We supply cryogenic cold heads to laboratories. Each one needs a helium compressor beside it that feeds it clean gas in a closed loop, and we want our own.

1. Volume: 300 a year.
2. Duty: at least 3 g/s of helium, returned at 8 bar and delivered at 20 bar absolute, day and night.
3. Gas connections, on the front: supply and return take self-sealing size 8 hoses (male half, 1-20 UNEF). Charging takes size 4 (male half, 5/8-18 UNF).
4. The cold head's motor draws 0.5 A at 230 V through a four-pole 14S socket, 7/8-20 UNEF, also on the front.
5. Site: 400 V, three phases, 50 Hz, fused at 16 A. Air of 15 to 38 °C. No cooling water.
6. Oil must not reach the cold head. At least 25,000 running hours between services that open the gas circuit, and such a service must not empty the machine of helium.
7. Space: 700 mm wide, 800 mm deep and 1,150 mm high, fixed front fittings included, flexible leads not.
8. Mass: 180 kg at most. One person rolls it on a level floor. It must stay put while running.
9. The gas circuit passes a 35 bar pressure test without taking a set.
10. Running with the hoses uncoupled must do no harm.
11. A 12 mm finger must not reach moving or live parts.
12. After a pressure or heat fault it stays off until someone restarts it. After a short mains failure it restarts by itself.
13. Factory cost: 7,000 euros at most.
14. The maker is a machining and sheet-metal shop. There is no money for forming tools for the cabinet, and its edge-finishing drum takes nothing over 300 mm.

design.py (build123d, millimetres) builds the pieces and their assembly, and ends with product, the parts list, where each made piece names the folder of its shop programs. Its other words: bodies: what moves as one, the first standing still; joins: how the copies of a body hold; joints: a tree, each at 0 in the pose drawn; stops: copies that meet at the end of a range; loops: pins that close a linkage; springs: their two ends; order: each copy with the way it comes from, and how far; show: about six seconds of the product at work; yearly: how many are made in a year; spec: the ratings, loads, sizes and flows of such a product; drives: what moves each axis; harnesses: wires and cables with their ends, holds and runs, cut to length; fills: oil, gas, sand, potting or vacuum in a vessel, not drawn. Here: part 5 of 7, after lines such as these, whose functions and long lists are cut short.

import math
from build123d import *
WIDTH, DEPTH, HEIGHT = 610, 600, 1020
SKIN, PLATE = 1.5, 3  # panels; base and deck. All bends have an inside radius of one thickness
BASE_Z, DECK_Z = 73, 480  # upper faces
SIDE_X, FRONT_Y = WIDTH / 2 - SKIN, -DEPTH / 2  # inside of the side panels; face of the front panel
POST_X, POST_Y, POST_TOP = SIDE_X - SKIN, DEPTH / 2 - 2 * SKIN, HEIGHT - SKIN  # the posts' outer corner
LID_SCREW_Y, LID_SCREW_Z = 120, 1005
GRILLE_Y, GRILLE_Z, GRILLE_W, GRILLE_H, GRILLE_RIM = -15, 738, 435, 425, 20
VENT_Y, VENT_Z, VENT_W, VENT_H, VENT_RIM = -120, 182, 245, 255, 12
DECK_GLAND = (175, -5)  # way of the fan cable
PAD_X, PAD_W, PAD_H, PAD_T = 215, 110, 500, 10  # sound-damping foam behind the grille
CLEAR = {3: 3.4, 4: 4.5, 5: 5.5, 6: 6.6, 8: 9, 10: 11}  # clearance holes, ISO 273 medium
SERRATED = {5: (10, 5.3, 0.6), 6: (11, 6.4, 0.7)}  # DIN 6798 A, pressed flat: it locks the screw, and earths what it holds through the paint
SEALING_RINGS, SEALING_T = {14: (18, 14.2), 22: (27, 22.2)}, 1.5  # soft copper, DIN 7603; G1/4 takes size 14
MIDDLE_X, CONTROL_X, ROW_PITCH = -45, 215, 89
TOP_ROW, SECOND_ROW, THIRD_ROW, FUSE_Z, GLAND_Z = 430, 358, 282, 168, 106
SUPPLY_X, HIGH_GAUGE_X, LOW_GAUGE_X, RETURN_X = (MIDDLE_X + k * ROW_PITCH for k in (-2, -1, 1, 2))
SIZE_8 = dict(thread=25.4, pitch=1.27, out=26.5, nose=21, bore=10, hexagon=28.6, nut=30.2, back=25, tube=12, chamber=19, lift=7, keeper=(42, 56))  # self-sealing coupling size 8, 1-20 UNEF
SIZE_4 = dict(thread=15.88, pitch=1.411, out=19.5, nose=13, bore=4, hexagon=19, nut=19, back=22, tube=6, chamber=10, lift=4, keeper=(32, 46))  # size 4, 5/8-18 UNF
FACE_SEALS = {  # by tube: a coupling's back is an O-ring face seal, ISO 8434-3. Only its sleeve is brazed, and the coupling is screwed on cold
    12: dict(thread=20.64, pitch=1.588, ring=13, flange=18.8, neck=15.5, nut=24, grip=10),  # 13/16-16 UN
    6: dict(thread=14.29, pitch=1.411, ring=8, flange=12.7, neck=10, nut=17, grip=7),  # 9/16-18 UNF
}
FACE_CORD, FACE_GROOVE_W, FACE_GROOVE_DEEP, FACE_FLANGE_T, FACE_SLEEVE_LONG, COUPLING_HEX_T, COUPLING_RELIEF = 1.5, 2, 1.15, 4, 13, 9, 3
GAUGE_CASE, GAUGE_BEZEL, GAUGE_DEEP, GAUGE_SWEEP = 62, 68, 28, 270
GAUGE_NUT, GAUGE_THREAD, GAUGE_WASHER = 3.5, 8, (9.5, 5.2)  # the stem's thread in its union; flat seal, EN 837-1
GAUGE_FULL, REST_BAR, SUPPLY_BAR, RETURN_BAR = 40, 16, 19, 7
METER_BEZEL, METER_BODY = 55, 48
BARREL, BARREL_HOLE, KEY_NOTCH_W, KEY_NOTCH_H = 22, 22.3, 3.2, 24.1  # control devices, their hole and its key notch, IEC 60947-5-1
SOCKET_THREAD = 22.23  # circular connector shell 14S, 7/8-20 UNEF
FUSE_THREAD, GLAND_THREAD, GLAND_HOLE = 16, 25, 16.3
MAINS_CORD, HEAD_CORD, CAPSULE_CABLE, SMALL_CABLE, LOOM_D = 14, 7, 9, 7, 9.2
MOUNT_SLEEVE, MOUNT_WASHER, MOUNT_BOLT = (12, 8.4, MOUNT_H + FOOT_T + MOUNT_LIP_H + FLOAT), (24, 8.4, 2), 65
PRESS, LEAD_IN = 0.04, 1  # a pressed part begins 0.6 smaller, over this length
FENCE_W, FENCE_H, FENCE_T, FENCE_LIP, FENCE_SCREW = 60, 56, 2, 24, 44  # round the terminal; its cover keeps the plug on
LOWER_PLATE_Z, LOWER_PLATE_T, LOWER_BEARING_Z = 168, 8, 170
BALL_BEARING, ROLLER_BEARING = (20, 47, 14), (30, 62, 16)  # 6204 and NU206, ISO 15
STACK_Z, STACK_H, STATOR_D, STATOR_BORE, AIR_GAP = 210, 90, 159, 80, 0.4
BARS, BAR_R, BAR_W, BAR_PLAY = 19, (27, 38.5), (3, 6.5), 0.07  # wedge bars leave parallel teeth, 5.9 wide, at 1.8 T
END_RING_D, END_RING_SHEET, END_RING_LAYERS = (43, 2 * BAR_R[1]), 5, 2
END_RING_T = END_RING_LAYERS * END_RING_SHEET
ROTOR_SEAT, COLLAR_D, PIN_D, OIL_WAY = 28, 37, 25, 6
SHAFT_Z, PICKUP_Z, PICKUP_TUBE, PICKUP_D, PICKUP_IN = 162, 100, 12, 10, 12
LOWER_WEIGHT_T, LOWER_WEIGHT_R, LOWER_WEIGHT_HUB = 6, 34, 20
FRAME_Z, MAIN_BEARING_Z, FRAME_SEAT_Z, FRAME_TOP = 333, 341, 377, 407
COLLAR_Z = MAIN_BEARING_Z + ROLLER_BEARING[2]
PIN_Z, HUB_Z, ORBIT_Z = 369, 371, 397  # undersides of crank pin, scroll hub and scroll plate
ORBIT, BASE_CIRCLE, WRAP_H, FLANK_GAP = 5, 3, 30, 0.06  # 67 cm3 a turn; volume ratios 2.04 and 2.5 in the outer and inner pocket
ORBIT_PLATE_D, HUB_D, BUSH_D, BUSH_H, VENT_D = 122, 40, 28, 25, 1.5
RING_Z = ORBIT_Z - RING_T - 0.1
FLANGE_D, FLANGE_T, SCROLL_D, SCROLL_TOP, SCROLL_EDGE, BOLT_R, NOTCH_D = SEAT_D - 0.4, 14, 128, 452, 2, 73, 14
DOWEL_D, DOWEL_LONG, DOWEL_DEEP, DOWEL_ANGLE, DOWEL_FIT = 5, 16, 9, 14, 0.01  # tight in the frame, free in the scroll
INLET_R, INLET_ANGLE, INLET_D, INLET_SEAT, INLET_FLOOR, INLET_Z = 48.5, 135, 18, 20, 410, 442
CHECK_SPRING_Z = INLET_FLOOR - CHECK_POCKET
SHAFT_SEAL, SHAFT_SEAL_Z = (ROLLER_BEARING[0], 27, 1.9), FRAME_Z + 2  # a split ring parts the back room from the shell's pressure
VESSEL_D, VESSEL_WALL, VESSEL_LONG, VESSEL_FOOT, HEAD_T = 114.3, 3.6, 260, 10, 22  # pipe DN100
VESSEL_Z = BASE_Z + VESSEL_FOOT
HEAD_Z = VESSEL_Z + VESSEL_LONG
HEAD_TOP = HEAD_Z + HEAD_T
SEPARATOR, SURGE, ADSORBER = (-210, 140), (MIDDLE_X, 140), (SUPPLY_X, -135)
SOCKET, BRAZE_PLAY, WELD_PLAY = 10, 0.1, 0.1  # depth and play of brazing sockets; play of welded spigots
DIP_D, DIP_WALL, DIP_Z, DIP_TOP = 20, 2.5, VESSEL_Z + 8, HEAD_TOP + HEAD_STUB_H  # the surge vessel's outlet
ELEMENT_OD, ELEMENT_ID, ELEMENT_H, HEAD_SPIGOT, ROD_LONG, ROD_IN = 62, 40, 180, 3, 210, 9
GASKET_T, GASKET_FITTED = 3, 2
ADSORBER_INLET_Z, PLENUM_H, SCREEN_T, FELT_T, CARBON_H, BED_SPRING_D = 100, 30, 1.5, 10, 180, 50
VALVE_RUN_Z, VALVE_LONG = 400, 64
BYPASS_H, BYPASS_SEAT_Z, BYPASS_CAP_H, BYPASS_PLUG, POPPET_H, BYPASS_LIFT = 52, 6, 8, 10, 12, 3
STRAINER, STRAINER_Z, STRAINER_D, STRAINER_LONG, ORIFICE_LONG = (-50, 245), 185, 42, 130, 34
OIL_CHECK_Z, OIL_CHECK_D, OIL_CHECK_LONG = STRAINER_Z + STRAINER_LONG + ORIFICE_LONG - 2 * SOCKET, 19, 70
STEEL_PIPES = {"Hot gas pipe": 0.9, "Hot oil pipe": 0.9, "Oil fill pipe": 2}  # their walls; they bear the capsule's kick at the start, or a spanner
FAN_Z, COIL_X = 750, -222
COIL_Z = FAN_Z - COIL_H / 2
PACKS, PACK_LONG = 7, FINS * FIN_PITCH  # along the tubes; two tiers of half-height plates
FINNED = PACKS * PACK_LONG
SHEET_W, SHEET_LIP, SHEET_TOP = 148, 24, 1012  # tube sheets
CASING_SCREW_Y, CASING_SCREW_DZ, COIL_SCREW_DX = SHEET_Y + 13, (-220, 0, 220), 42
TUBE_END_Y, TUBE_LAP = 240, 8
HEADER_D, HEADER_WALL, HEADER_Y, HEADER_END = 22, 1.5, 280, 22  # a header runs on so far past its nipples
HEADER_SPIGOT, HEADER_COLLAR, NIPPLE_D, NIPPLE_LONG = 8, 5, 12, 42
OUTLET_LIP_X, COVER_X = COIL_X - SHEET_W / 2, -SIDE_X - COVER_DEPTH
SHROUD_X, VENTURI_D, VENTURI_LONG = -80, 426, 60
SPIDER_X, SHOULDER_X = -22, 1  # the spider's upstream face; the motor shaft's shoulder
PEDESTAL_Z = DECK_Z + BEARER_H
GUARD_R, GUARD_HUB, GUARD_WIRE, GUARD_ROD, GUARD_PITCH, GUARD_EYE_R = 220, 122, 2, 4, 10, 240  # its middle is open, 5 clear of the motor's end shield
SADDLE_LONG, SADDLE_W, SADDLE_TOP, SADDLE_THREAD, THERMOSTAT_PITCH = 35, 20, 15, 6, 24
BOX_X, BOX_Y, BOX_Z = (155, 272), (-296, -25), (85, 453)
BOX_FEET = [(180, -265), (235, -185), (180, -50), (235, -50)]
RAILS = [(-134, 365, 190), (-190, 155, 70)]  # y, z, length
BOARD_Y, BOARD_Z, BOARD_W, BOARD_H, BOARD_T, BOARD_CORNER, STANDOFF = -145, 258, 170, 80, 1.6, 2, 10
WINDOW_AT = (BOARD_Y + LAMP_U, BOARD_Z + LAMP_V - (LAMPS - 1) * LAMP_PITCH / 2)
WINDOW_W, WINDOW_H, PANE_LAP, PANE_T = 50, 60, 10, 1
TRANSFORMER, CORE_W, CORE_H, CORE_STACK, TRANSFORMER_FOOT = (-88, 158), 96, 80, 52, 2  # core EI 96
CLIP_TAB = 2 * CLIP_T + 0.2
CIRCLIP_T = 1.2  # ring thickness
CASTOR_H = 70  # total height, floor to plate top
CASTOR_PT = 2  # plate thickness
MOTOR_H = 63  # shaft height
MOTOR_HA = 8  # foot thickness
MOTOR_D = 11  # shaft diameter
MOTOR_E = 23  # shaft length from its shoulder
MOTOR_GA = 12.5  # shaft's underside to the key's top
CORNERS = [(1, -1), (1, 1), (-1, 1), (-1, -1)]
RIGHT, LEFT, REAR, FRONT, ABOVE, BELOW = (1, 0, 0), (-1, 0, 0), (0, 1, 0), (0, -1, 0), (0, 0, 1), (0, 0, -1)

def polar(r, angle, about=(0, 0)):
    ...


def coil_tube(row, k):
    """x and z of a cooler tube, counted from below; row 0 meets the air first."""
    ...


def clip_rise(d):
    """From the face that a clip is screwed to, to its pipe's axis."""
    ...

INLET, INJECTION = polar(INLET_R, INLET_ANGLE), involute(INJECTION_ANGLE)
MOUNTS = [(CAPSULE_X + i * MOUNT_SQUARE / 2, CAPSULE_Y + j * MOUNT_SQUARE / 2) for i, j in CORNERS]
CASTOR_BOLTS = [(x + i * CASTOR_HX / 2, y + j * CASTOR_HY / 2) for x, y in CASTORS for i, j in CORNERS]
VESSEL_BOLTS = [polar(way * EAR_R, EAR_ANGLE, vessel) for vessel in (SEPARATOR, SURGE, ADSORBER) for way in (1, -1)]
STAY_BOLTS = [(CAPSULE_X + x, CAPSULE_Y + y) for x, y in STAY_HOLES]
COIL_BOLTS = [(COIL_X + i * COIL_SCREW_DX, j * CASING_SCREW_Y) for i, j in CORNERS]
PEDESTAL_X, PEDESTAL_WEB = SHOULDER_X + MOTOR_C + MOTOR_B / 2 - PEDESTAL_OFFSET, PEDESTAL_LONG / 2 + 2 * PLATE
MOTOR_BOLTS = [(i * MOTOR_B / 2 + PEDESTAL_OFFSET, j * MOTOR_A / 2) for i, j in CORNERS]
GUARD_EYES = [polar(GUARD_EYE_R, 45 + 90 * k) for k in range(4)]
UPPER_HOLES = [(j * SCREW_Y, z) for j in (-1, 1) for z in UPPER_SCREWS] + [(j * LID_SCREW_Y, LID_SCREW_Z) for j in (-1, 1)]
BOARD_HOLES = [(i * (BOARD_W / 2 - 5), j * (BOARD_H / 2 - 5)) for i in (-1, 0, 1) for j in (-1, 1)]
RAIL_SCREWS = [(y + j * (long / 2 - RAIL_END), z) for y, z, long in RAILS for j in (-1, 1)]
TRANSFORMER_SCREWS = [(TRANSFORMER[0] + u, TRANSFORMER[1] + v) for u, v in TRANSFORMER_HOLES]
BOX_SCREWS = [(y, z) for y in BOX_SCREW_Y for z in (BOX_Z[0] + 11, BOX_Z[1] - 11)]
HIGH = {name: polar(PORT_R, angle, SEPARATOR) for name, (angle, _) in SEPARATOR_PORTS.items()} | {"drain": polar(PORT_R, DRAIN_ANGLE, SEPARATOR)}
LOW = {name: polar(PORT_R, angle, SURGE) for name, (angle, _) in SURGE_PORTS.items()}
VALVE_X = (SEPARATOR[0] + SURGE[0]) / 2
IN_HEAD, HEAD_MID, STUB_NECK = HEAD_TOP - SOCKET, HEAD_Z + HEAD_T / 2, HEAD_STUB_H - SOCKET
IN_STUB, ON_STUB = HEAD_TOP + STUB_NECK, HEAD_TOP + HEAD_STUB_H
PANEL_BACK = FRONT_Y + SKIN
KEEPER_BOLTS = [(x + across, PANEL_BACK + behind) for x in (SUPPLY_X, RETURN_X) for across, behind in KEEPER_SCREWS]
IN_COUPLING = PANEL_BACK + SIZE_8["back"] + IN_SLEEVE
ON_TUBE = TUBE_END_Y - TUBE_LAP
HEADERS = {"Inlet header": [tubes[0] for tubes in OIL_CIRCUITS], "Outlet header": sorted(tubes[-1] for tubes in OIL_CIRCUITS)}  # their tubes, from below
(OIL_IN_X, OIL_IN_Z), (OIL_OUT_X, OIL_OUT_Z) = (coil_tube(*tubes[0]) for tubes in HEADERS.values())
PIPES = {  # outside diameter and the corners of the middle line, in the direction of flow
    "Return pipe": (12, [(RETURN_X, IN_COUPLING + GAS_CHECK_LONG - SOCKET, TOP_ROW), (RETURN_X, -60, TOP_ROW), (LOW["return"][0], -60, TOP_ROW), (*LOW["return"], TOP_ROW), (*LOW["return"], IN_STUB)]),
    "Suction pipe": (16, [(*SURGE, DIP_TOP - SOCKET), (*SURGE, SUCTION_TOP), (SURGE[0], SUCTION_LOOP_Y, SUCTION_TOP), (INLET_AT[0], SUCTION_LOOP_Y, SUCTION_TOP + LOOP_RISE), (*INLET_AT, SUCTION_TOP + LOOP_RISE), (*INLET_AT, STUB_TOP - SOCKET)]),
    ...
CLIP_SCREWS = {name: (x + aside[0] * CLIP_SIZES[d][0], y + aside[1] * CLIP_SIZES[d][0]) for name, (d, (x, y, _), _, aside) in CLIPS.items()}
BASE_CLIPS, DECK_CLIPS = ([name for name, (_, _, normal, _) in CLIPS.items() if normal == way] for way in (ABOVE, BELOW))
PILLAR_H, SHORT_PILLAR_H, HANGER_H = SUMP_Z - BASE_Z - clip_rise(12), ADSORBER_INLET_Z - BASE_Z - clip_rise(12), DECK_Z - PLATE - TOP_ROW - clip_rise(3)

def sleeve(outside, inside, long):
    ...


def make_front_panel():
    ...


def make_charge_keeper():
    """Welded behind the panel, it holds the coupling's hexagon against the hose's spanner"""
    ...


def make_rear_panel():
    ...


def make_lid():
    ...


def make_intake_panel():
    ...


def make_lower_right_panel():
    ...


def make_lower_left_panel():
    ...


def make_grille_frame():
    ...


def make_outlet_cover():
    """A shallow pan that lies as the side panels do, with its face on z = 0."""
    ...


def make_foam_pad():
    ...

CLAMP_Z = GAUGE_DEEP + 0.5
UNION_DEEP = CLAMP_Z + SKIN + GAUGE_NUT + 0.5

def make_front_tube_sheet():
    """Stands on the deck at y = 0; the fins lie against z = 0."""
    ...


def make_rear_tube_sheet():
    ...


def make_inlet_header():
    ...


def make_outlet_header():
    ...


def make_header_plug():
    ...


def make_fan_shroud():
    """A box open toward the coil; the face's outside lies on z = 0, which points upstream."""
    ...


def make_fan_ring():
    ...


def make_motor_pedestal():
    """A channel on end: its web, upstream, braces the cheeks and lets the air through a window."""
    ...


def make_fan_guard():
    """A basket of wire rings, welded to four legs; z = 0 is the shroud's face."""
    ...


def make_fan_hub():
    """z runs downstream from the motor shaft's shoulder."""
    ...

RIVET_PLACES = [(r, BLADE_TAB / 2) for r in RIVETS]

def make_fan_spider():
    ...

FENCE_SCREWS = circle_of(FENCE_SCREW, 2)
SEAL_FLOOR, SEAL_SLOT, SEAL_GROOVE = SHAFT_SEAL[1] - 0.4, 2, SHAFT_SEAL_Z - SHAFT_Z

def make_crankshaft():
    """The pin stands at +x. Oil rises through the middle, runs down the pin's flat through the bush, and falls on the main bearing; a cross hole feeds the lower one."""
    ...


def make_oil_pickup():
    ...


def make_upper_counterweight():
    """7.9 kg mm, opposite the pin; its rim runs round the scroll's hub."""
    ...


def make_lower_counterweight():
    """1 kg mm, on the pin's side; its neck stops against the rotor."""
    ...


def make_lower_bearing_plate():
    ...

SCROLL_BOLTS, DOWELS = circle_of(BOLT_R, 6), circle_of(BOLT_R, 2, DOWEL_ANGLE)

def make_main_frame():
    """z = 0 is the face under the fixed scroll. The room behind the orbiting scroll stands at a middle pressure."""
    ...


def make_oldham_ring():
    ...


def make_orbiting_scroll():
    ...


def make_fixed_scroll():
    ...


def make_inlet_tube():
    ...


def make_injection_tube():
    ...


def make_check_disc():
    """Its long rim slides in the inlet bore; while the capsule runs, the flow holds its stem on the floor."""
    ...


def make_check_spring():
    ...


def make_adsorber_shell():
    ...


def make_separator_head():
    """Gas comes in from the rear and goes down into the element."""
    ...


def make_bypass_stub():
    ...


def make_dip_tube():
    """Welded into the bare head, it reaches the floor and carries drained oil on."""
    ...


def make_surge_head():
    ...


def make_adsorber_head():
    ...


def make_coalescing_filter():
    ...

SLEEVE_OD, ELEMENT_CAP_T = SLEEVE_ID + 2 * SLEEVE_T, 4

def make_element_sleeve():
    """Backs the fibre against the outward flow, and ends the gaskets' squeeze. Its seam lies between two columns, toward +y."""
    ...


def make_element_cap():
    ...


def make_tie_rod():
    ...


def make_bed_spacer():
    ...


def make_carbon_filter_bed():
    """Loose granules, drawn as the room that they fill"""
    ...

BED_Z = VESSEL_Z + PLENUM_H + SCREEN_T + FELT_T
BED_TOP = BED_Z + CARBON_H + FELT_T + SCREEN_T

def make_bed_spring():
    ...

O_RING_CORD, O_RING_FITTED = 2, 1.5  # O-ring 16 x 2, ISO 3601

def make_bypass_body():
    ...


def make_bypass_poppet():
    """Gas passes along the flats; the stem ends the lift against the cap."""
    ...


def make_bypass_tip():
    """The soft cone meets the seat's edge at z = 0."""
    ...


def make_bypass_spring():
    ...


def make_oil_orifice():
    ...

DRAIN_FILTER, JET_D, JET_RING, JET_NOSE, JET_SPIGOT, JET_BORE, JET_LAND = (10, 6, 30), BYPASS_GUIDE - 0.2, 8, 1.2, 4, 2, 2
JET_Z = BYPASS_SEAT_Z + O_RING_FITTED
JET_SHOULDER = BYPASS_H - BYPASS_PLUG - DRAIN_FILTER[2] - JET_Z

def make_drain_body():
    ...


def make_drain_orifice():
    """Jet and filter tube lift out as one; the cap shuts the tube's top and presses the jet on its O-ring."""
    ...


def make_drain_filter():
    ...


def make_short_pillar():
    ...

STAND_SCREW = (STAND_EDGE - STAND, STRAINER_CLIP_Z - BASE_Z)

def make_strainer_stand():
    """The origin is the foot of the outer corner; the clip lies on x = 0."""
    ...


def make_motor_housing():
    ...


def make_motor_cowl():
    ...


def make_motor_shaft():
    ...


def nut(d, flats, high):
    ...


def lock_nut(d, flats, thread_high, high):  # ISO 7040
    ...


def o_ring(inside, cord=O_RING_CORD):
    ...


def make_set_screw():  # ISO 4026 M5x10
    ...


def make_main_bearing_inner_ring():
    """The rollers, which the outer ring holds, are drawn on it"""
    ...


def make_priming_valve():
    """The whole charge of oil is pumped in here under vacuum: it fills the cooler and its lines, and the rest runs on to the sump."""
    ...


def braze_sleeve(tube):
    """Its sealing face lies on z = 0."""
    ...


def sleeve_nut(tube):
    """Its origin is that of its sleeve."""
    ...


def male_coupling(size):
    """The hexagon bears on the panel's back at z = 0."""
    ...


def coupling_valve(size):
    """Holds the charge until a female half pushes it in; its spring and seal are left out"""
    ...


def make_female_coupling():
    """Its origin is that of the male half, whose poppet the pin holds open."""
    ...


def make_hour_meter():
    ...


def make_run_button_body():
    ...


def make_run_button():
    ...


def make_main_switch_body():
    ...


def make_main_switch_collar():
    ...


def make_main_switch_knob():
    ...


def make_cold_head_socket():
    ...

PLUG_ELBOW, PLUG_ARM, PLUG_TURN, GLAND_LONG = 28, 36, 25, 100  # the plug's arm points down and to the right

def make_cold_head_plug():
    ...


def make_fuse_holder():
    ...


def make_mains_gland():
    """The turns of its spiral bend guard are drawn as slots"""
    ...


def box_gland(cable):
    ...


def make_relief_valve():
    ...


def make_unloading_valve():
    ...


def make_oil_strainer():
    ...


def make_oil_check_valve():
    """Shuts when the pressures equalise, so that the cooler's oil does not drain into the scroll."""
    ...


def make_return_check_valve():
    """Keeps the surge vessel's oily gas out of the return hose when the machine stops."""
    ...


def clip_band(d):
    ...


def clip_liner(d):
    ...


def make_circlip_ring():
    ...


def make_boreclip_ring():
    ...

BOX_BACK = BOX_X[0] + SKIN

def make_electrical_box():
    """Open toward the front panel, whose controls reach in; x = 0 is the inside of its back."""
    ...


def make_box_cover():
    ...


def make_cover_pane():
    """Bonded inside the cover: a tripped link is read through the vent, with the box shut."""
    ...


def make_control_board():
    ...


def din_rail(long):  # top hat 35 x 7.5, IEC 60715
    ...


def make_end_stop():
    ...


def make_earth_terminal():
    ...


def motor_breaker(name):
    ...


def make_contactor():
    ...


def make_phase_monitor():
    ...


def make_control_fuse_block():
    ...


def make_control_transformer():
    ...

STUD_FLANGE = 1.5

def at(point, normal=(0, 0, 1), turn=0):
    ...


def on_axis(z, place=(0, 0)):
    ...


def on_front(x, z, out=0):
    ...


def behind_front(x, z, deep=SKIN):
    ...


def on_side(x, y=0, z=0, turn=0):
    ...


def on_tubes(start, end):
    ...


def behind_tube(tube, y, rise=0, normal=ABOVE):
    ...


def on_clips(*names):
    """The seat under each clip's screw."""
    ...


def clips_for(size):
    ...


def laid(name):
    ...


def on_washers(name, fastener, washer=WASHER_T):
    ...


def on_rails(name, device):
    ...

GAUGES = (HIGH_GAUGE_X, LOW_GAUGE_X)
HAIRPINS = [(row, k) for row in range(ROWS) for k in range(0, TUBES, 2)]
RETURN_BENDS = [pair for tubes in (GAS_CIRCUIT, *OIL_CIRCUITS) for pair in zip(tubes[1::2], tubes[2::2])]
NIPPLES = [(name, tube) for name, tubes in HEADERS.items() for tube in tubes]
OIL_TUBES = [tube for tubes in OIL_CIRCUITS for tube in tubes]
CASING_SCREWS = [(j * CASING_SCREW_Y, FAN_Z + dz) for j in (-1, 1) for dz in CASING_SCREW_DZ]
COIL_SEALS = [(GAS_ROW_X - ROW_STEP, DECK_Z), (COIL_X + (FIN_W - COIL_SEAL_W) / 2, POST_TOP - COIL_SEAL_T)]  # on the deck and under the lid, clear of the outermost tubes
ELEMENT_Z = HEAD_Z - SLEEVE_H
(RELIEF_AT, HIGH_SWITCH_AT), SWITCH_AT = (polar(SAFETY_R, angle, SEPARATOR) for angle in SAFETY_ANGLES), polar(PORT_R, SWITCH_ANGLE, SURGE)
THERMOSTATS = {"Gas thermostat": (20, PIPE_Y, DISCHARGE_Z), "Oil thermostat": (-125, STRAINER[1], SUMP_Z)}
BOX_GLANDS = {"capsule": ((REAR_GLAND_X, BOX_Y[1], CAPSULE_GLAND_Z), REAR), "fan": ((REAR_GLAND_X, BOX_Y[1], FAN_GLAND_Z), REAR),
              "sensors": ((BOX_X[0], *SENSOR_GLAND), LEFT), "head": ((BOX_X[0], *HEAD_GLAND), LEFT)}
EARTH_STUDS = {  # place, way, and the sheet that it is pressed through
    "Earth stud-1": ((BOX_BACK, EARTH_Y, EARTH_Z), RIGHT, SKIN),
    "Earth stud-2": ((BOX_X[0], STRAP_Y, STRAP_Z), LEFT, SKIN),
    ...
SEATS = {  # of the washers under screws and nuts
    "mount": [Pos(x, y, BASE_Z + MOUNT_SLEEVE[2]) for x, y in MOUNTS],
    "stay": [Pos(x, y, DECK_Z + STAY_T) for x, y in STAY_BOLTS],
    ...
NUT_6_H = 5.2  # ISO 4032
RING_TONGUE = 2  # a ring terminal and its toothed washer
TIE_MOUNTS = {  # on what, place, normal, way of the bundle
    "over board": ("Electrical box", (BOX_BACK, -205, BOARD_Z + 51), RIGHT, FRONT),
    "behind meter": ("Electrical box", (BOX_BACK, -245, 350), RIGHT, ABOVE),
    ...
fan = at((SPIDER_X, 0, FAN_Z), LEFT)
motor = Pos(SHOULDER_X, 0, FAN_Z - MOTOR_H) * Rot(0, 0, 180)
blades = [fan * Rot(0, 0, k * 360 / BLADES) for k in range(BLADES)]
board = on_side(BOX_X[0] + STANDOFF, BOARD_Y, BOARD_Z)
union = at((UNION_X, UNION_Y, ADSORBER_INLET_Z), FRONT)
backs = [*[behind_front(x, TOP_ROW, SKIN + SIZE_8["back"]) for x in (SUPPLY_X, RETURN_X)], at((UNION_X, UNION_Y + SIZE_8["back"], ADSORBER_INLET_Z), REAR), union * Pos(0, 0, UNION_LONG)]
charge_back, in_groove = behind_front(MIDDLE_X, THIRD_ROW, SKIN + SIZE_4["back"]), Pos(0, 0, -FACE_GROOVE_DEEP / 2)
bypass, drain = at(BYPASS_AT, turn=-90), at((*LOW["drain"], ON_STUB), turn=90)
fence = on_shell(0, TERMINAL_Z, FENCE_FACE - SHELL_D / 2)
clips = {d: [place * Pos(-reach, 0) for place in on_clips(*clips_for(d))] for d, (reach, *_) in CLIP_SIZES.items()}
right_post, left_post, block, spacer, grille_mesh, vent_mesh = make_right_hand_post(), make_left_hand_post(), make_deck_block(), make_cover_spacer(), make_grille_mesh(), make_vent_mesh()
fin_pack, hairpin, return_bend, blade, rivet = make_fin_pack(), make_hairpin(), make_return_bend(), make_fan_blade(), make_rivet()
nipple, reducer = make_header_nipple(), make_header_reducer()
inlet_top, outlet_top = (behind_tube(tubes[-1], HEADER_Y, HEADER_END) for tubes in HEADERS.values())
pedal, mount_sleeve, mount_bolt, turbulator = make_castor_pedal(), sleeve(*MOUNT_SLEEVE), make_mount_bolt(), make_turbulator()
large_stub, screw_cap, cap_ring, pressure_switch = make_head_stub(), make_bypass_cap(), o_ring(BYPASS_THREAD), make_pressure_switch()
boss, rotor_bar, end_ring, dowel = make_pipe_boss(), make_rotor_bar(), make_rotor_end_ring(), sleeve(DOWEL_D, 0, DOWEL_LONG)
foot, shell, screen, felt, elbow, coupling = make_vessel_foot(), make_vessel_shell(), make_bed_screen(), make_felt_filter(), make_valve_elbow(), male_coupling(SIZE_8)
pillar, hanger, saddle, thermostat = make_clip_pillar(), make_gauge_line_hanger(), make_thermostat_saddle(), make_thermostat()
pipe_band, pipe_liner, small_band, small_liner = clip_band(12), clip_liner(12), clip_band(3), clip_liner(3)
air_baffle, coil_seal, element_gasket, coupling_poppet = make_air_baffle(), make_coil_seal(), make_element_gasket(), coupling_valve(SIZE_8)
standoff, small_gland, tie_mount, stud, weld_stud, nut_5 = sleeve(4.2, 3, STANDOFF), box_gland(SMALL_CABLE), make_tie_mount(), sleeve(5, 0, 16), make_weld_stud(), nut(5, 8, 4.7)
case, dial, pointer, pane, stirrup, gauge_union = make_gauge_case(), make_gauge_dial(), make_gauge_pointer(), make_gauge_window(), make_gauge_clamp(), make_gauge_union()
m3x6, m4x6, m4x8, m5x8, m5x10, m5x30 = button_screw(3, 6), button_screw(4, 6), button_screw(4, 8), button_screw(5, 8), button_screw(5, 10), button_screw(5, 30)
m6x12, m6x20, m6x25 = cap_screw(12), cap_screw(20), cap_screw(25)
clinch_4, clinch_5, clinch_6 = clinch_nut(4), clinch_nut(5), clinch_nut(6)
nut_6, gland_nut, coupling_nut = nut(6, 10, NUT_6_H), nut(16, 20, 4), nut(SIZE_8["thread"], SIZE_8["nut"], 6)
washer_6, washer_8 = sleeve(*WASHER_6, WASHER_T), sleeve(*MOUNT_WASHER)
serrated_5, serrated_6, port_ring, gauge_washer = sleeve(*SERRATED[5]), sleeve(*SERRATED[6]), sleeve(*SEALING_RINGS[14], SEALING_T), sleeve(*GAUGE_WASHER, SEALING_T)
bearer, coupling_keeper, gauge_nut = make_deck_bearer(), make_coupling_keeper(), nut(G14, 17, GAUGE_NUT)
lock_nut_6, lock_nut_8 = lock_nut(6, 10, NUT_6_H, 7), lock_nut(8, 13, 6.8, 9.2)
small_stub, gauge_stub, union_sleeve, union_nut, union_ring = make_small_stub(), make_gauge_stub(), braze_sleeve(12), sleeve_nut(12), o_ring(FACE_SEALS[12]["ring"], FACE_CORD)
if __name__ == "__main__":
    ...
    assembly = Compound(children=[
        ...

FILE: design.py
        *[on_axis(STACK_Z - END_RING_T) * Rot(0, 0, k * 360 / BARS) * rotor_bar for k in range(BARS)],  # Rotor bar
        *[on_axis(z + k * END_RING_SHEET) * end_ring for z in (STACK_Z - END_RING_T, STACK_Z + STACK_H) for k in range(END_RING_LAYERS)],  # Rotor end ring
        on_axis(SHAFT_Z) * make_crankshaft(),  # Crankshaft-1
        on_axis(SHAFT_SEAL_Z + SEAL_SLOT - SHAFT_SEAL[2]) * sleeve(*SHAFT_SEAL),  # Shaft seal ring-1
        on_axis(PICKUP_Z) * make_oil_pickup(),  # Oil pickup-1
        on_axis(COLLAR_Z + 2) * make_upper_counterweight(),  # Upper counterweight-1
        on_axis(STACK_Z - END_RING_T - 2 - LOWER_WEIGHT_T) * make_lower_counterweight(),  # Lower counterweight-1
        on_axis(LOWER_PLATE_Z) * make_lower_bearing_plate(),  # Lower bearing plate-1
        on_axis(LOWER_BEARING_Z) * sleeve(BALL_BEARING[1], 28.7, BALL_BEARING[2]),  # Lower bearing outer ring-1
        on_axis(LOWER_BEARING_Z) * sleeve(28.6, BALL_BEARING[0], BALL_BEARING[2]),  # Lower bearing inner ring-1
        on_axis(LOWER_BEARING_Z + BALL_BEARING[2]) * make_boreclip_ring(),  # Bore circlip-1
        on_axis(LOWER_BEARING_Z - CIRCLIP_T) * make_circlip_ring(),  # Shaft circlip-1
        on_axis(FRAME_TOP) * make_main_frame(),  # Main frame-1
        on_axis(MAIN_BEARING_Z) * sleeve(ROLLER_BEARING[1], 54.1, ROLLER_BEARING[2]),  # Main bearing outer ring-1
        on_axis(MAIN_BEARING_Z) * make_main_bearing_inner_ring(),  # Main bearing inner ring-1
        on_axis(RING_Z, (ORBIT, 0)) * make_oldham_ring(),  # Oldham ring-1
        on_axis(ORBIT_Z, (ORBIT, 0)) * make_orbiting_scroll(),  # Orbiting scroll-1
        on_axis(HUB_Z, (ORBIT, 0)) * sleeve(BUSH_D + PRESS, PIN_D, BUSH_H),  # Drive bush-1
        on_axis(FRAME_TOP) * make_fixed_scroll(),  # Fixed scroll-1
        *[on_axis(FRAME_TOP - DOWEL_LONG / 2, place) * dowel for place in DOWELS],  # Dowel
        *[on_axis(FRAME_TOP + FLANGE_T, place) * m6x25 for place in SCROLL_BOLTS],  # Scroll screw
        on_axis(CHECK_SPRING_Z, INLET) * make_check_spring(),  # Check spring-1
        on_axis(INLET_Z, INLET) * make_check_disc(),  # Check disc-1
        on_axis(INLET_Z, INLET) * make_inlet_tube(),  # Inlet tube-1
        on_axis(INLET_Z, INJECTION) * make_injection_tube(),  # Injection tube-1

        *[Pos(*vessel, BASE_Z) * foot for vessel in (SEPARATOR, SURGE, ADSORBER)],  # Vessel foot
        *[Pos(*vessel, VESSEL_Z) * shell for vessel in (SEPARATOR, SURGE)],  # Vessel shell
        Pos(*SEPARATOR, HEAD_Z) * make_separator_head(),  # Separator head-1
        at((*polar(VESSEL_D / 2, 90, SEPARATOR), HEAD_MID), REAR) * large_stub,  # Head stub-1
        *[Pos(*port, HEAD_TOP) * large_stub for port in (HIGH["outlet"], HIGH["bypass"], LOW["return"], LOW["drain"])],  # Head stub
        *[Pos(*ports["gauge"], HEAD_TOP) * gauge_stub for ports in (HIGH, LOW)],  # Gauge stub
        *[Pos(*ports["unloader"], HEAD_TOP) * small_stub for ports in (HIGH, LOW)],  # Small stub
        at((*polar(VESSEL_D / 2, 270, SURGE), HEAD_MID), FRONT) * small_stub,  # Small stub-3
        Pos(*LOW["bypass"], HEAD_TOP) * make_bypass_stub(),  # Bypass stub-1
        Pos(*SURGE, DIP_Z) * make_dip_tube(),  # Dip tube-1
        Pos(*SEPARATOR, ELEMENT_Z + GASKET_FITTED) * make_coalescing_filter(),  # Coalescing filter-1
        *[Pos(*SEPARATOR, ELEMENT_Z + GASKET_FITTED + z) * element_gasket for z in (-GASKET_T, ELEMENT_H)],  # Element gasket
        Pos(*SEPARATOR, ELEMENT_Z) * make_element_sleeve(),  # Element sleeve-1
        Pos(*SEPARATOR, ELEMENT_Z) * make_element_cap(),  # Element cap-1
        Pos(*SEPARATOR, HEAD_Z + ROD_IN) * make_tie_rod(),  # Tie rod-1
        *[at((*SEPARATOR, ELEMENT_Z - ELEMENT_CAP_T - k * NUT_6_H), BELOW) * nut_6 for k in range(2)],  # Element nut
        *[Pos(*place, HEAD_TOP) * port_ring for place in (RELIEF_AT, SWITCH_AT, HIGH_SWITCH_AT)],  # Port sealing ring
        Pos(*RELIEF_AT, HEAD_TOP + SEALING_T) * make_relief_valve(),  # Relief valve-1
        Pos(*SURGE, HEAD_Z) * make_surge_head(),  # Surge head-1
        Pos(*SWITCH_AT, HEAD_TOP + SEALING_T) * pressure_switch,  # Pressure switch-1
        Pos(*HIGH_SWITCH_AT, HEAD_TOP + SEALING_T) * pressure_switch,  # High pressure switch-1
        Pos(*ADSORBER, VESSEL_Z) * make_adsorber_shell(),  # Adsorber shell-1
        Pos(*ADSORBER, HEAD_Z) * make_adsorber_head(),  # Adsorber head-1
        at((*polar(VESSEL_D / 2, 90, ADSORBER), ADSORBER_INLET_Z), REAR) * boss,  # Pipe boss-3
        Pos(*ADSORBER, VESSEL_Z) * make_bed_spacer(),  # Bed spacer-1
        *[Pos(*ADSORBER, z) * screen for z in (VESSEL_Z + PLENUM_H, BED_TOP - SCREEN_T)],  # Bed screen
        *[Pos(*ADSORBER, z) * felt for z in (BED_Z - FELT_T, BED_Z + CARBON_H)],  # Felt filter
        Pos(*ADSORBER, BED_Z) * make_carbon_filter_bed(),  # Carbon filter bed-1
        Pos(*ADSORBER, BED_TOP) * make_bed_spring(),  # Bed spring-1
        bypass * make_bypass_body(),  # Bypass body-1
        bypass * Pos(0, 0, BYPASS_SEAT_Z) * make_bypass_tip(),  # Bypass tip-1
        bypass * Pos(0, 0, BYPASS_SEAT_Z) * make_bypass_poppet(),  # Bypass poppet-1
        bypass * Pos(0, 0, BYPASS_SEAT_Z + POPPET_H) * make_bypass_spring(),  # Bypass spring-1
        bypass * Pos(0, 0, BYPASS_H - O_RING_FITTED / 2) * cap_ring,  # Bypass O-ring-1
        bypass * Pos(0, 0, BYPASS_H) * screw_cap,  # Bypass cap-1
        Pos(VALVE_X, HIGH["unloader"][1], VALVE_RUN_Z) * make_unloading_valve(),  # Unloading valve-1
        drain * make_drain_body(),  # Drain body-1
        drain * Pos(0, 0, JET_Z - O_RING_FITTED / 2) * o_ring(JET_RING),  # Jet O-ring-1
        drain * Pos(0, 0, JET_Z) * make_drain_orifice(),  # Drain orifice-1
        drain * Pos(0, 0, JET_Z + JET_SHOULDER) * make_drain_filter(),  # Drain filter-1
        drain * Pos(0, 0, BYPASS_H - O_RING_FITTED / 2) * cap_ring,  # Drain O-ring-1
        drain * Pos(0, 0, BYPASS_H) * screw_cap,  # Drain cap-1
        Pos(*HIGH["unloader"], IN_STUB) * elbow,  # Valve elbow-1
        at((*LOW["unloader"], IN_STUB), turn=180) * elbow,  # Valve elbow-2
        at((RETURN_X, IN_COUPLING, TOP_ROW), REAR) * make_return_check_valve(),  # Return check valve-1
        Pos(*STRAINER, STRAINER_Z) * make_oil_strainer(),  # Oil strainer-1
        Pos(*STRAINER, STRAINER_Z + STRAINER_LONG - SOCKET) * make_oil_orifice(),  # Oil orifice-1
        Pos(*STRAINER, OIL_CHECK_Z) * make_oil_check_valve(),  # Oil check valve-1
        laid("Return pipe"),  # Return pipe-1
        laid("Suction pipe"),  # Suction pipe-1
        laid("Hot gas pipe"),  # Hot gas pipe-1
        laid("Cool gas pipe"),  # Cool gas pipe-1
        laid("Transfer pipe"),  # Transfer pipe-1
        laid("Adsorber inlet pipe"),  # Adsorber inlet pipe-1
        laid("Supply pipe"),  # Supply pipe-1
        laid("Hot oil pipe"),  # Hot oil pipe-1
        laid("Cool oil pipe"),  # Cool oil pipe-1
        laid("Injection pipe"),  # Injection pipe-1
        laid("Bypass pipe"),  # Bypass pipe-1
        laid("Drain pipe"),  # Drain pipe-1
        laid("Charge pipe"),  # Charge pipe-1
        laid("High gauge line"),  # High gauge line-1
        laid("Low gauge line"),  # Low gauge line-1
        *[place * Pos(0, 0, -PILLAR_H) * pillar for place in on_clips("hot oil", "cool oil", "transfer")],  # Clip pillar
        Pos(*CLIP_SCREWS["union"], BASE_Z) * make_short_pillar(),  # Short pillar-1
        *[place * Pos(0, 0, -HANGER_H) * hanger for place in on_clips(*clips_for(3))],  # Gauge line hanger
        Pos(STRAINER[0] + clip_rise(STRAINER_D), CLIP_SCREWS["strainer"][1] - STAND_SCREW[0], BASE_Z) * make_strainer_stand(),  # Strainer stand-1
        *[place * pipe_band for place in clips[12]],  # Clip band
        *[place * pipe_liner for place in clips[12]],  # Clip liner
        *[place * small_band for place in clips[3]],  # Small clip band
        *[place * small_liner for place in clips[3]],  # Small clip liner
        clips[STRAINER_D][0] * clip_band(STRAINER_D),  # Large clip band-1
        clips[STRAINER_D][0] * clip_liner(STRAINER_D),  # Large clip liner-1
        *[Pos(place) * saddle for place in THERMOSTATS.values()],  # Thermostat saddle
        Pos(THERMOSTATS["Gas thermostat"]) * Pos(0, 0, SADDLE_TOP) * thermostat,  # Gas thermostat-1
        Pos(THERMOSTATS["Oil thermostat"]) * Pos(0, 0, SADDLE_TOP) * thermostat,  # Oil thermostat-1
        *[Pos(place) * Pos(i * THERMOSTAT_PITCH / 2, 0, SADDLE_TOP + 1) * m3x6 for place in THERMOSTATS.values() for i in (-1, 1)],  # Thermostat screw

        *[at((COIL_X, k * PACK_LONG - FINNED / 2, z), FRONT) * fin_pack for k in range(1, PACKS + 1) for z in (COIL_Z, FAN_Z)],  # Fin pack
        at((COIL_X, -FINNED / 2, DECK_Z), FRONT) * make_front_tube_sheet(),  # Front tube sheet-1
        at((COIL_X, FINNED / 2, DECK_Z), REAR) * make_rear_tube_sheet(),  # Rear tube sheet-1
        *[Pos(x, TUBE_END_Y, z) * hairpin for x, z in (coil_tube(*tube) for tube in HAIRPINS)],  # Hairpin
        *[behind_tube(tube, TUBE_END_Y, normal=REAR) * turbulator for tube in OIL_TUBES],  # Turbulator
        *[on_tubes(*pair) * return_bend for pair in RETURN_BENDS],  # Return bend
        Pos(OIL_IN_X, HEADER_Y, OIL_IN_Z) * make_inlet_header(),  # Inlet header-1
        Pos(OIL_OUT_X, HEADER_Y, OIL_OUT_Z) * make_outlet_header(),  # Outlet header-1
        *[behind_tube(tube, ON_TUBE, normal=REAR) * nipple for _, tube in NIPPLES],  # Header nipple
        inlet_top * make_header_plug(),  # Header plug-1
        *[behind_tube(tubes[0], HEADER_Y, -HEADER_END, BELOW) * reducer for tubes in HEADERS.values()],  # Header reducer
        outlet_top * reducer,  # Header reducer-3
        outlet_top * Pos(0, 0, HEADER_COLLAR) * make_priming_valve(),  # Priming valve-1
        *[Plane((OUTLET_LIP_X, j * CASING_SCREW_Y, FAN_Z), (0, j, 0), LEFT).location * air_baffle for j in (-1, 1)],  # Air baffle
        *[Pos(x, 0, z) * coil_seal for x, z in COIL_SEALS],  # Coil seal
        on_side(SHROUD_X, 0, FAN_Z) * make_fan_shroud(),  # Fan shroud-1
        on_side(SHROUD_X - 2 * PLATE, 0, FAN_Z) * make_fan_ring(),  # Fan ring-1
        on_side(SHROUD_X, 0, FAN_Z) * make_fan_guard(),  # Fan guard-1
        Pos(PEDESTAL_X, 0, PEDESTAL_Z) * make_motor_pedestal(),  # Motor pedestal-1
        motor * make_motor_housing(),  # Fan motor housing-1
        motor * make_motor_cowl(),  # Fan motor cowl-1
        motor * make_motor_shaft(),  # Fan motor shaft-1
        at((SHOULDER_X, 0, FAN_Z), LEFT) * make_fan_hub(),  # Fan hub-1
        Pos(SHOULDER_X - MOTOR_E / 2, 0, FAN_Z + MOTOR_GA - MOTOR_D / 2 + 10) * make_set_screw(),  # Set screw-1
        fan * make_fan_spider(),  # Fan spider-1
        *[place * Pos(0, 0, PLATE) * blade for place in blades],  # Fan blade
        *[place * Pos(x, y, PLATE + SKIN) * rivet for place in blades for x, y in RIVET_PLACES],  # Rivet

        *[on_front(x, TOP_ROW, -SKIN) * coupling for x in (SUPPLY_X, RETURN_X)],  # Gas coupling
        union * coupling,  # Gas coupling-3
        *[on_front(x, TOP_ROW, -SKIN) * coupling_poppet for x in (SUPPLY_X, RETURN_X)],  # Coupling poppet
        union * Pos(0, 0, -SIZE_8["lift"]) * coupling_poppet,  # Coupling poppet-3
        union * make_female_coupling(),  # Female coupling-1
        *[place * union_sleeve for place in backs],  # Union sleeve
        *[place * union_nut for place in backs],  # Union nut
        *[place * in_groove * union_ring for place in backs],  # Union O-ring
        charge_back * braze_sleeve(6),  # Small union sleeve-1
        charge_back * sleeve_nut(6),  # Small union nut-1
        charge_back * in_groove * o_ring(FACE_SEALS[6]["ring"], FACE_CORD),  # Small union O-ring-1
        *[on_front(x, TOP_ROW) * coupling_nut for x in (SUPPLY_X, RETURN_X)],  # Coupling nut
        *[behind_front(x, TOP_ROW) * coupling_keeper for x in (SUPPLY_X, RETURN_X)],  # Coupling keeper
        behind_front(MIDDLE_X, THIRD_ROW) * make_charge_keeper(),  # Charge keeper-1
        on_front(MIDDLE_X, THIRD_ROW, -SKIN) * male_coupling(SIZE_4),  # Charge coupling-1
        on_front(MIDDLE_X, THIRD_ROW, -SKIN) * coupling_valve(SIZE_4),  # Charge poppet-1
        on_front(MIDDLE_X, THIRD_ROW) * nut(SIZE_4["thread"], SIZE_4["nut"], 5),  # Charge coupling nut-1
        *[on_front(x, TOP_ROW) * case for x in GAUGES],  # Gauge case
        *[on_front(x, TOP_ROW) * dial for x in GAUGES],  # Gauge dial
        *[on_front(x, TOP_ROW) * Rot(0, 0, GAUGE_SWEEP * (0.5 - REST_BAR / GAUGE_FULL)) * pointer for x in GAUGES],  # Gauge pointer
        *[on_front(x, TOP_ROW) * pane for x in GAUGES],  # Gauge window
        *[on_front(x, TOP_ROW, -CLAMP_Z) * stirrup for x in GAUGES],  # Gauge clamp
        *[behind_front(x, TOP_ROW, CLAMP_Z + SKIN) * gauge_nut for x in GAUGES],  # Gauge nut
        *[behind_front(x, TOP_ROW, UNION_DEEP) * gauge_union for x in GAUGES],  # Gauge union
        *[behind_front(x, TOP_ROW, UNION_DEEP + GAUGE_THREAD) * gauge_washer for x in GAUGES],  # Gauge sealing ring
        on_front(CONTROL_X, TOP_ROW) * make_run_button_body(),  # Run button body-1
        on_front(CONTROL_X, TOP_ROW) * make_run_button(),  # Run button-1
        behind_front(CONTROL_X, TOP_ROW) * nut(BARREL, 27, 5),  # Run button nut-1
        on_front(CONTROL_X, SECOND_ROW) * make_hour_meter(),  # Hour meter-1
        behind_front(CONTROL_X, SECOND_ROW) * sleeve(METER_BEZEL + 2, METER_BODY, 8),  # Hour meter nut-1
        on_front(CONTROL_X, THIRD_ROW) * make_main_switch_body(),  # Main switch body-1
        on_front(CONTROL_X, THIRD_ROW) * make_main_switch_collar(),  # Main switch collar-1
        on_front(CONTROL_X, THIRD_ROW) * make_main_switch_knob(),  # Main switch knob-1
        on_front(CONTROL_X, GLAND_Z) * make_mains_gland(),  # Mains gland-1
        behind_front(CONTROL_X, GLAND_Z) * nut(GLAND_THREAD, 32, 6),  # Mains gland nut-1
        on_front(MIDDLE_X, SECOND_ROW) * make_cold_head_socket(),  # Cold head socket-1
        on_front(MIDDLE_X, SECOND_ROW) * nut(SOCKET_THREAD, 29, 4),  # Socket nut-1
        on_front(MIDDLE_X, SECOND_ROW) * Rot(0, 0, PLUG_TURN) * make_cold_head_plug(),  # Cold head plug-1
        on_front(MIDDLE_X, FUSE_Z) * make_fuse_holder(),  # Fuse holder-1
        behind_front(MIDDLE_X, FUSE_Z) * gland_nut,  # Fuse holder nut-1

        Pos(BOX_BACK, 0, 0) * make_electrical_box(),  # Electrical box-1
        on_side(BOX_X[1]) * make_box_cover(),  # Box cover-1
        on_side(BOX_X[1] - PANE_T, *WINDOW_AT) * make_cover_pane(),  # Cover pane-1
        *[Pos(x, y, BASE_Z) * sleeve(14, CLEAR[6], BOX_Z[0] - BASE_Z) for x, y in BOX_FEET],  # Box spacer
        on_side(BOX_BACK, *RAILS[0][:2]) * din_rail(RAILS[0][2]),  # DIN rail-1
        on_side(BOX_BACK, *RAILS[1][:2]) * din_rail(RAILS[1][2]),  # Short DIN rail-1
        *on_rails("End stop", make_end_stop()),  # End stop
        *on_rails("Motor breaker", motor_breaker("Motor breaker")),  # Motor breaker
        *on_rails("Contactor", make_contactor()),  # Contactor
        *on_rails("Phase monitor", make_phase_monitor()),  # Phase monitor
        *on_rails("Fan breaker", motor_breaker("Fan breaker")),  # Fan breaker
        *on_rails("Earth terminal", make_earth_terminal()),  # Earth terminal
        *on_rails("Control fuse block", make_control_fuse_block()),  # Control fuse block
        on_side(BOX_BACK, *TRANSFORMER) * make_control_transformer(),  # Control transformer-1

        board * make_control_board(),  # Control board-1
        *[board * Pos(u, v, -STANDOFF) * standoff for u, v in BOARD_HOLES],  # Board standoff
        *[at(point, way) * Pos(0, 0, -sheet) * stud for point, way, sheet in EARTH_STUDS.values() if sheet],  # Earth stud
        *[at(point, way) * Pos(0, 0, -STUD_FLANGE) * weld_stud for point, way, sheet in EARTH_STUDS.values() if not sheet],  # Weld stud
        *[at(point, way) * Pos(0, 0, RING_TONGUE) * nut_5 for point, way, _ in EARTH_STUDS.values()],  # Earth nut
        *[at(point, way, 0 if along == ABOVE else 90) * tie_mount for _, point, way, along in TIE_MOUNTS.values()],  # Tie mount
        at(*BOX_GLANDS["capsule"]) * box_gland(CAPSULE_CABLE),  # Capsule cable gland-1
        *[at(*BOX_GLANDS[name]) * small_gland for name in ("fan", "head")],  # Box gland
        at(*BOX_GLANDS["sensors"]) * box_gland(LOOM_D),  # Sensor gland-1
        *[at(*place) * Pos(0, 0, -SKIN) * Rot(180, 0, 0) * gland_nut for place in BOX_GLANDS.values()],  # Box gland nut
        Pos(*DECK_GLAND, DECK_Z) * small_gland,  # Deck gland-1
        at((*DECK_GLAND, DECK_Z - PLATE), BELOW) * gland_nut,  # Deck gland nut-1

        *[Pos(x, y, BASE_Z) * clinch_6 for x, y in CASTOR_BOLTS],  # Castor clinch nut
        *[at((x, y, BASE_Z - PLATE), BELOW) * clinch_6 for x, y in VESSEL_BOLTS],  # Base clinch nut
        *[Pos(x, y, BOX_Z[0] + SKIN) * clinch_6 for x, y in BOX_FEET],  # Floor clinch nut
        *[Pos(x, y, DECK_Z + SKIN) * clinch_6 for x, y in COIL_BOLTS],  # Coil clinch nut
        *[at((x, y, DECK_Z - PLATE), BELOW) * clinch_6 for x, y in STAY_BOLTS],  # Stay clinch nut
        *[at((i * POST_X, j * LID_SCREW_Y, LID_SCREW_Z), (-i, 0, 0)) * clinch_5 for i, j in CORNERS],  # Lid clinch nut
        *[at((COIL_X + SHEET_W / 2 - SKIN, y, z), LEFT) * clinch_5 for y, z in CASING_SCREWS],  # Shroud clinch nut
        *[on_side(OUTLET_LIP_X + SKIN, y, z) * clinch_5 for y, z in CASING_SCREWS],  # Baffle clinch nut
        *[at((SHROUD_X - SKIN, y, FAN_Z + z), LEFT) * clinch_5 for y, z in GUARD_EYES],  # Guard clinch nut
        *[at((BOX_X[0], y, z), LEFT) * clinch_5 for y, z in TRANSFORMER_SCREWS],  # Transformer clinch nut
        *[at((BOX_X[0], y, z), LEFT) * clinch_4 for y, z in RAIL_SCREWS],  # Box clinch nut
        *[at((BOX_X[1] - SKIN, y, z), LEFT) * clinch_4 for y, z in BOX_SCREWS],  # Box clinch nut
        *[fence * at((*place, -FENCE_T), BELOW) * clinch_4 for place in FENCE_SCREWS],  # Fence clinch nut
        *[at((x, y, CASTOR_H - CASTOR_PT), BELOW) * m6x12 for x, y in CASTOR_BOLTS],  # Castor screw
        *[seat * washer_8 for seat in SEATS["mount"]],  # Mount washer
        *on_washers("mount", lock_nut_8, MOUNT_WASHER[2]),  # Mount nut
        *[at((x, y, BASE_Z - PLATE), BELOW) * mount_bolt for x, y in MOUNTS],  # Mount bolt
        *[seat * washer_6 for seat in SEATS["stay"]],  # Stay washer
        *on_washers("stay", m6x20),  # Stay screw
        *[Pos(x, y, DECK_Z) * m5x8 for x, y in KEEPER_BOLTS],  # Keeper screw
        *[seat * washer_6 for seat in SEATS["vessel"]],  # Vessel washer
        *on_washers("vessel", m6x20),  # Vessel screw
        *[at((x, y, BASE_Z - PLATE), BELOW) * m6x25 for x, y in BOX_FEET],  # Box screw
        *[seat * serrated_6 for seat in SEATS["deck"]],  # Deck washer
        *on_washers("deck", m6x12, SERRATED[6][2]),  # Deck screw
        *[seat * washer_6 for seat in SEATS["cooler"]],  # Cooler washer
        *on_washers("cooler", m6x12),  # Coil screw
        *[seat * serrated_6 for seat in SEATS["pedestal"]],  # Pedestal washer
        *on_washers("pedestal", m6x12, SERRATED[6][2]),  # Pedestal screw
        *[seat * washer_6 for seat in SEATS["motor"]],  # Motor washer
        *on_washers("motor", m6x25),  # Motor screw
        *[Pos(PEDESTAL_X + x, y, FAN_Z - MOTOR_H + MOTOR_HA) * lock_nut_6 for x, y in MOTOR_BOLTS],  # Motor nut
        *[on_side(COIL_X + SHEET_W / 2 + SKIN, y, z) * m5x8 for y, z in CASING_SCREWS],  # Shroud screw
        *[at((OUTLET_LIP_X - SKIN, y, z), LEFT) * m5x8 for y, z in CASING_SCREWS],  # Baffle screw
        *[on_side(SHROUD_X + GUARD_ROD, y, FAN_Z + z) * m5x10 for y, z in GUARD_EYES],  # Guard screw
        *[on_side(BOX_BACK + TRANSFORMER_FOOT, y, z) * m5x8 for y, z in TRANSFORMER_SCREWS],  # Transformer screw
        *[at((*CLIP_SCREWS[name], BASE_Z - PLATE), BELOW) * m5x10 for name in BASE_CLIPS],  # Pillar screw
        *[Pos(*CLIP_SCREWS[name], DECK_Z) * m5x10 for name in DECK_CLIPS],  # Pillar screw
        *[place * Pos(0, 0, CLIP_TAB) * m5x10 for place in on_clips(*BASE_CLIPS, *DECK_CLIPS, "strainer")],  # Clip screw
        *[place * Pos(0, 0, -PLATE) * sleeve(5, 0, 12) for place in on_clips("riser")],  # Riser stud
        *[place * Pos(0, 0, CLIP_TAB) * lock_nut(5, 8, 4.7, 6.2) for place in on_clips("riser")],  # Riser nut
        *[seat * serrated_5 for seat in SEATS["corner"]],  # Corner washer
        *on_washers("corner", m5x8, SERRATED[5][2]),  # Corner screw
        *[seat * serrated_5 for seat in SEATS["panel"] + SEATS["outlet"]],  # Panel washer
        *on_washers("panel", m5x10, SERRATED[5][2]),  # Panel screw
        *on_washers("outlet", m5x30, SERRATED[5][2]),  # Outlet cover screw
        *[on_side(BOX_BACK + 1, y, z) * m4x6 for y, z in RAIL_SCREWS],  # Rail screw
        *[on_side(BOX_X[1] + SKIN, y, z) * m4x6 for y, z in BOX_SCREWS],  # Box cover screw
        *[fence * Pos(*place, FENCE_T) * m4x8 for place in FENCE_SCREWS],  # Fence screw
        *[board * Pos(u, v, BOARD_T) * m3x6 for u, v in BOARD_HOLES],  # Board screw

        Pos(0, FRONT_Y) * make_front_panel(),  # Front panel-1
        Rot(0, 0, 180) * Pos(0, FRONT_Y) * make_rear_panel(),  # Rear panel-1
        at((PAD_X, -PANEL_BACK, FAN_Z + 10), FRONT) * make_foam_pad(),  # Foam pad-1
        Pos(0, 0, HEIGHT) * make_lid(),  # Lid-1
        on_side(SIDE_X) * make_intake_panel(),  # Intake panel-1
        on_side(SIDE_X + SKIN, GRILLE_Y, GRILLE_Z) * grille_mesh,  # Grille mesh-1
        on_side(SIDE_X + 2 * SKIN, GRILLE_Y, GRILLE_Z) * make_grille_frame(),  # Grille frame-1
        on_side(COVER_X) * make_outlet_cover(),  # Outlet cover-1
        on_side(COVER_X + SKIN, 0, FAN_Z) * grille_mesh,  # Grille mesh-2
        *[on_side(COVER_X + SKIN, y, z) * spacer for y, z in UPPER_HOLES],  # Cover spacer
        on_side(SIDE_X) * make_lower_right_panel(),  # Lower right panel-1
        on_side(-WIDTH / 2) * make_lower_left_panel(),  # Lower left panel-1
        *[on_side(x, VENT_Y, VENT_Z, 90) * vent_mesh for x in (POST_X, -SIDE_X)],  # Vent mesh
    ])


# ======================================================================== Pieces
GREY, BLACK = "#c3c5c4 paint", "black paint"
MADE = [  # material, finish, pieces
    ("mild steel S235", GREY, ["Base pan", "Right hand post", "Left hand post", "Deck block", "Deck", "Deck bearer", "Deck bridge", "Capsule stay", "Cover spacer", "Motor pedestal", "Strainer stand", "Coupling keeper", "Charge keeper"]),
    ("steel DC01", GREY, ["Front panel", "Rear panel", "Lid", "Intake panel", "Lower right panel", "Lower left panel", "Outlet cover", "Grille mesh", "Vent mesh", "Grille frame", "Fan shroud", "Fan ring"]),
    ("foam", "#b39a66 plastic", ["Foam pad"]),
    ("galvanised steel DX51D", "zinc steel", ["Front tube sheet", "Rear tube sheet", "Air baffle", "Electrical box", "Box cover", "Terminal cover", "Gauge clamp"]),
    ("mild steel S235", "zinc steel", ["Fan hub"]),
    ("structural steel S355", "zinc steel", ["Fan spider"]),
    ("aluminium 5052-H32", "aluminium", ["Fan blade"]),
    ("aluminium 1050-H14", "aluminium", ["Fin pack"]),
    ("aluminium 6061-T6", "aluminium", ["Clip pillar", "Short pillar", "Gauge line hanger"]),
    ("aluminium 7075-T6", "aluminium", ["Oldham ring"]),
    ("pressure vessel steel P355", BLACK, ["Capsule shell", "Lower cap", "Upper cap", "Vessel foot", "Vessel shell", "Adsorber shell", "Separator head", "Surge head", "Adsorber head", "Dip tube", *STEEL_PIPES]),
    ("pressure vessel steel P355", "steel", ["Inlet tube", "Injection tube"]),
    ("steel DC01", BLACK, ["Terminal fence"]),
    ("mild steel S235", BLACK, ["Capsule foot", "Lifting lug", "Pipe boss", "Sight glass boss", "Terminal boss", "Head stub", "Bypass stub", "Small stub", "Gauge stub"]),
    ("mild steel S235", "steel", ["Oil pickup", "Element cap", "Bed spacer"]),
    ("steel C45", "steel", ["Upper counterweight", "Lower counterweight"]),
    ("steel DC01", "steel", ["Oil baffle"]),
    ("cast iron", "cast iron", ["Main frame", "Lower bearing plate", "Fixed scroll", "Orbiting scroll"]),
    ("alloy steel 42CrMo4", "steel", ["Crankshaft"]),
    ("electrical steel M400-50A", "steel", ["Stator core", "Rotor core"]),
    ("copper winding", "copper", ["Stator winding"]),
    ("polyester film", "white plastic", ["Slot liner"]),
    ("G10 laminate", "#b9c08a plastic", ["Slot wedge"]),
    ("copper ETP", "copper", ["Rotor bar", "Rotor end ring"]),
    ("stainless steel 304", "stainless steel", ["Bed screen", "Element sleeve", "Bypass poppet"]),
    ("PEEK", "#b8a88a plastic", ["Check disc", "Bypass tip"]),
    ("spring steel", "steel", ["Check spring", "Bypass spring", "Bed spring"]),
    ("brass C360", "brass", ["Bypass body", "Bypass cap", "Oil orifice", "Drain body", "Drain orifice", "Thermostat saddle", "Header plug", "Header reducer"]),
    ("copper", "copper", ["Hairpin", *HEADERS, "Header nipple", *[name for name in PIPES if name not in STEEL_PIPES]]),
    ("PC", "clear", ["Cover pane"]),
    ("FR4", "green plastic", ["Control board"]),
]
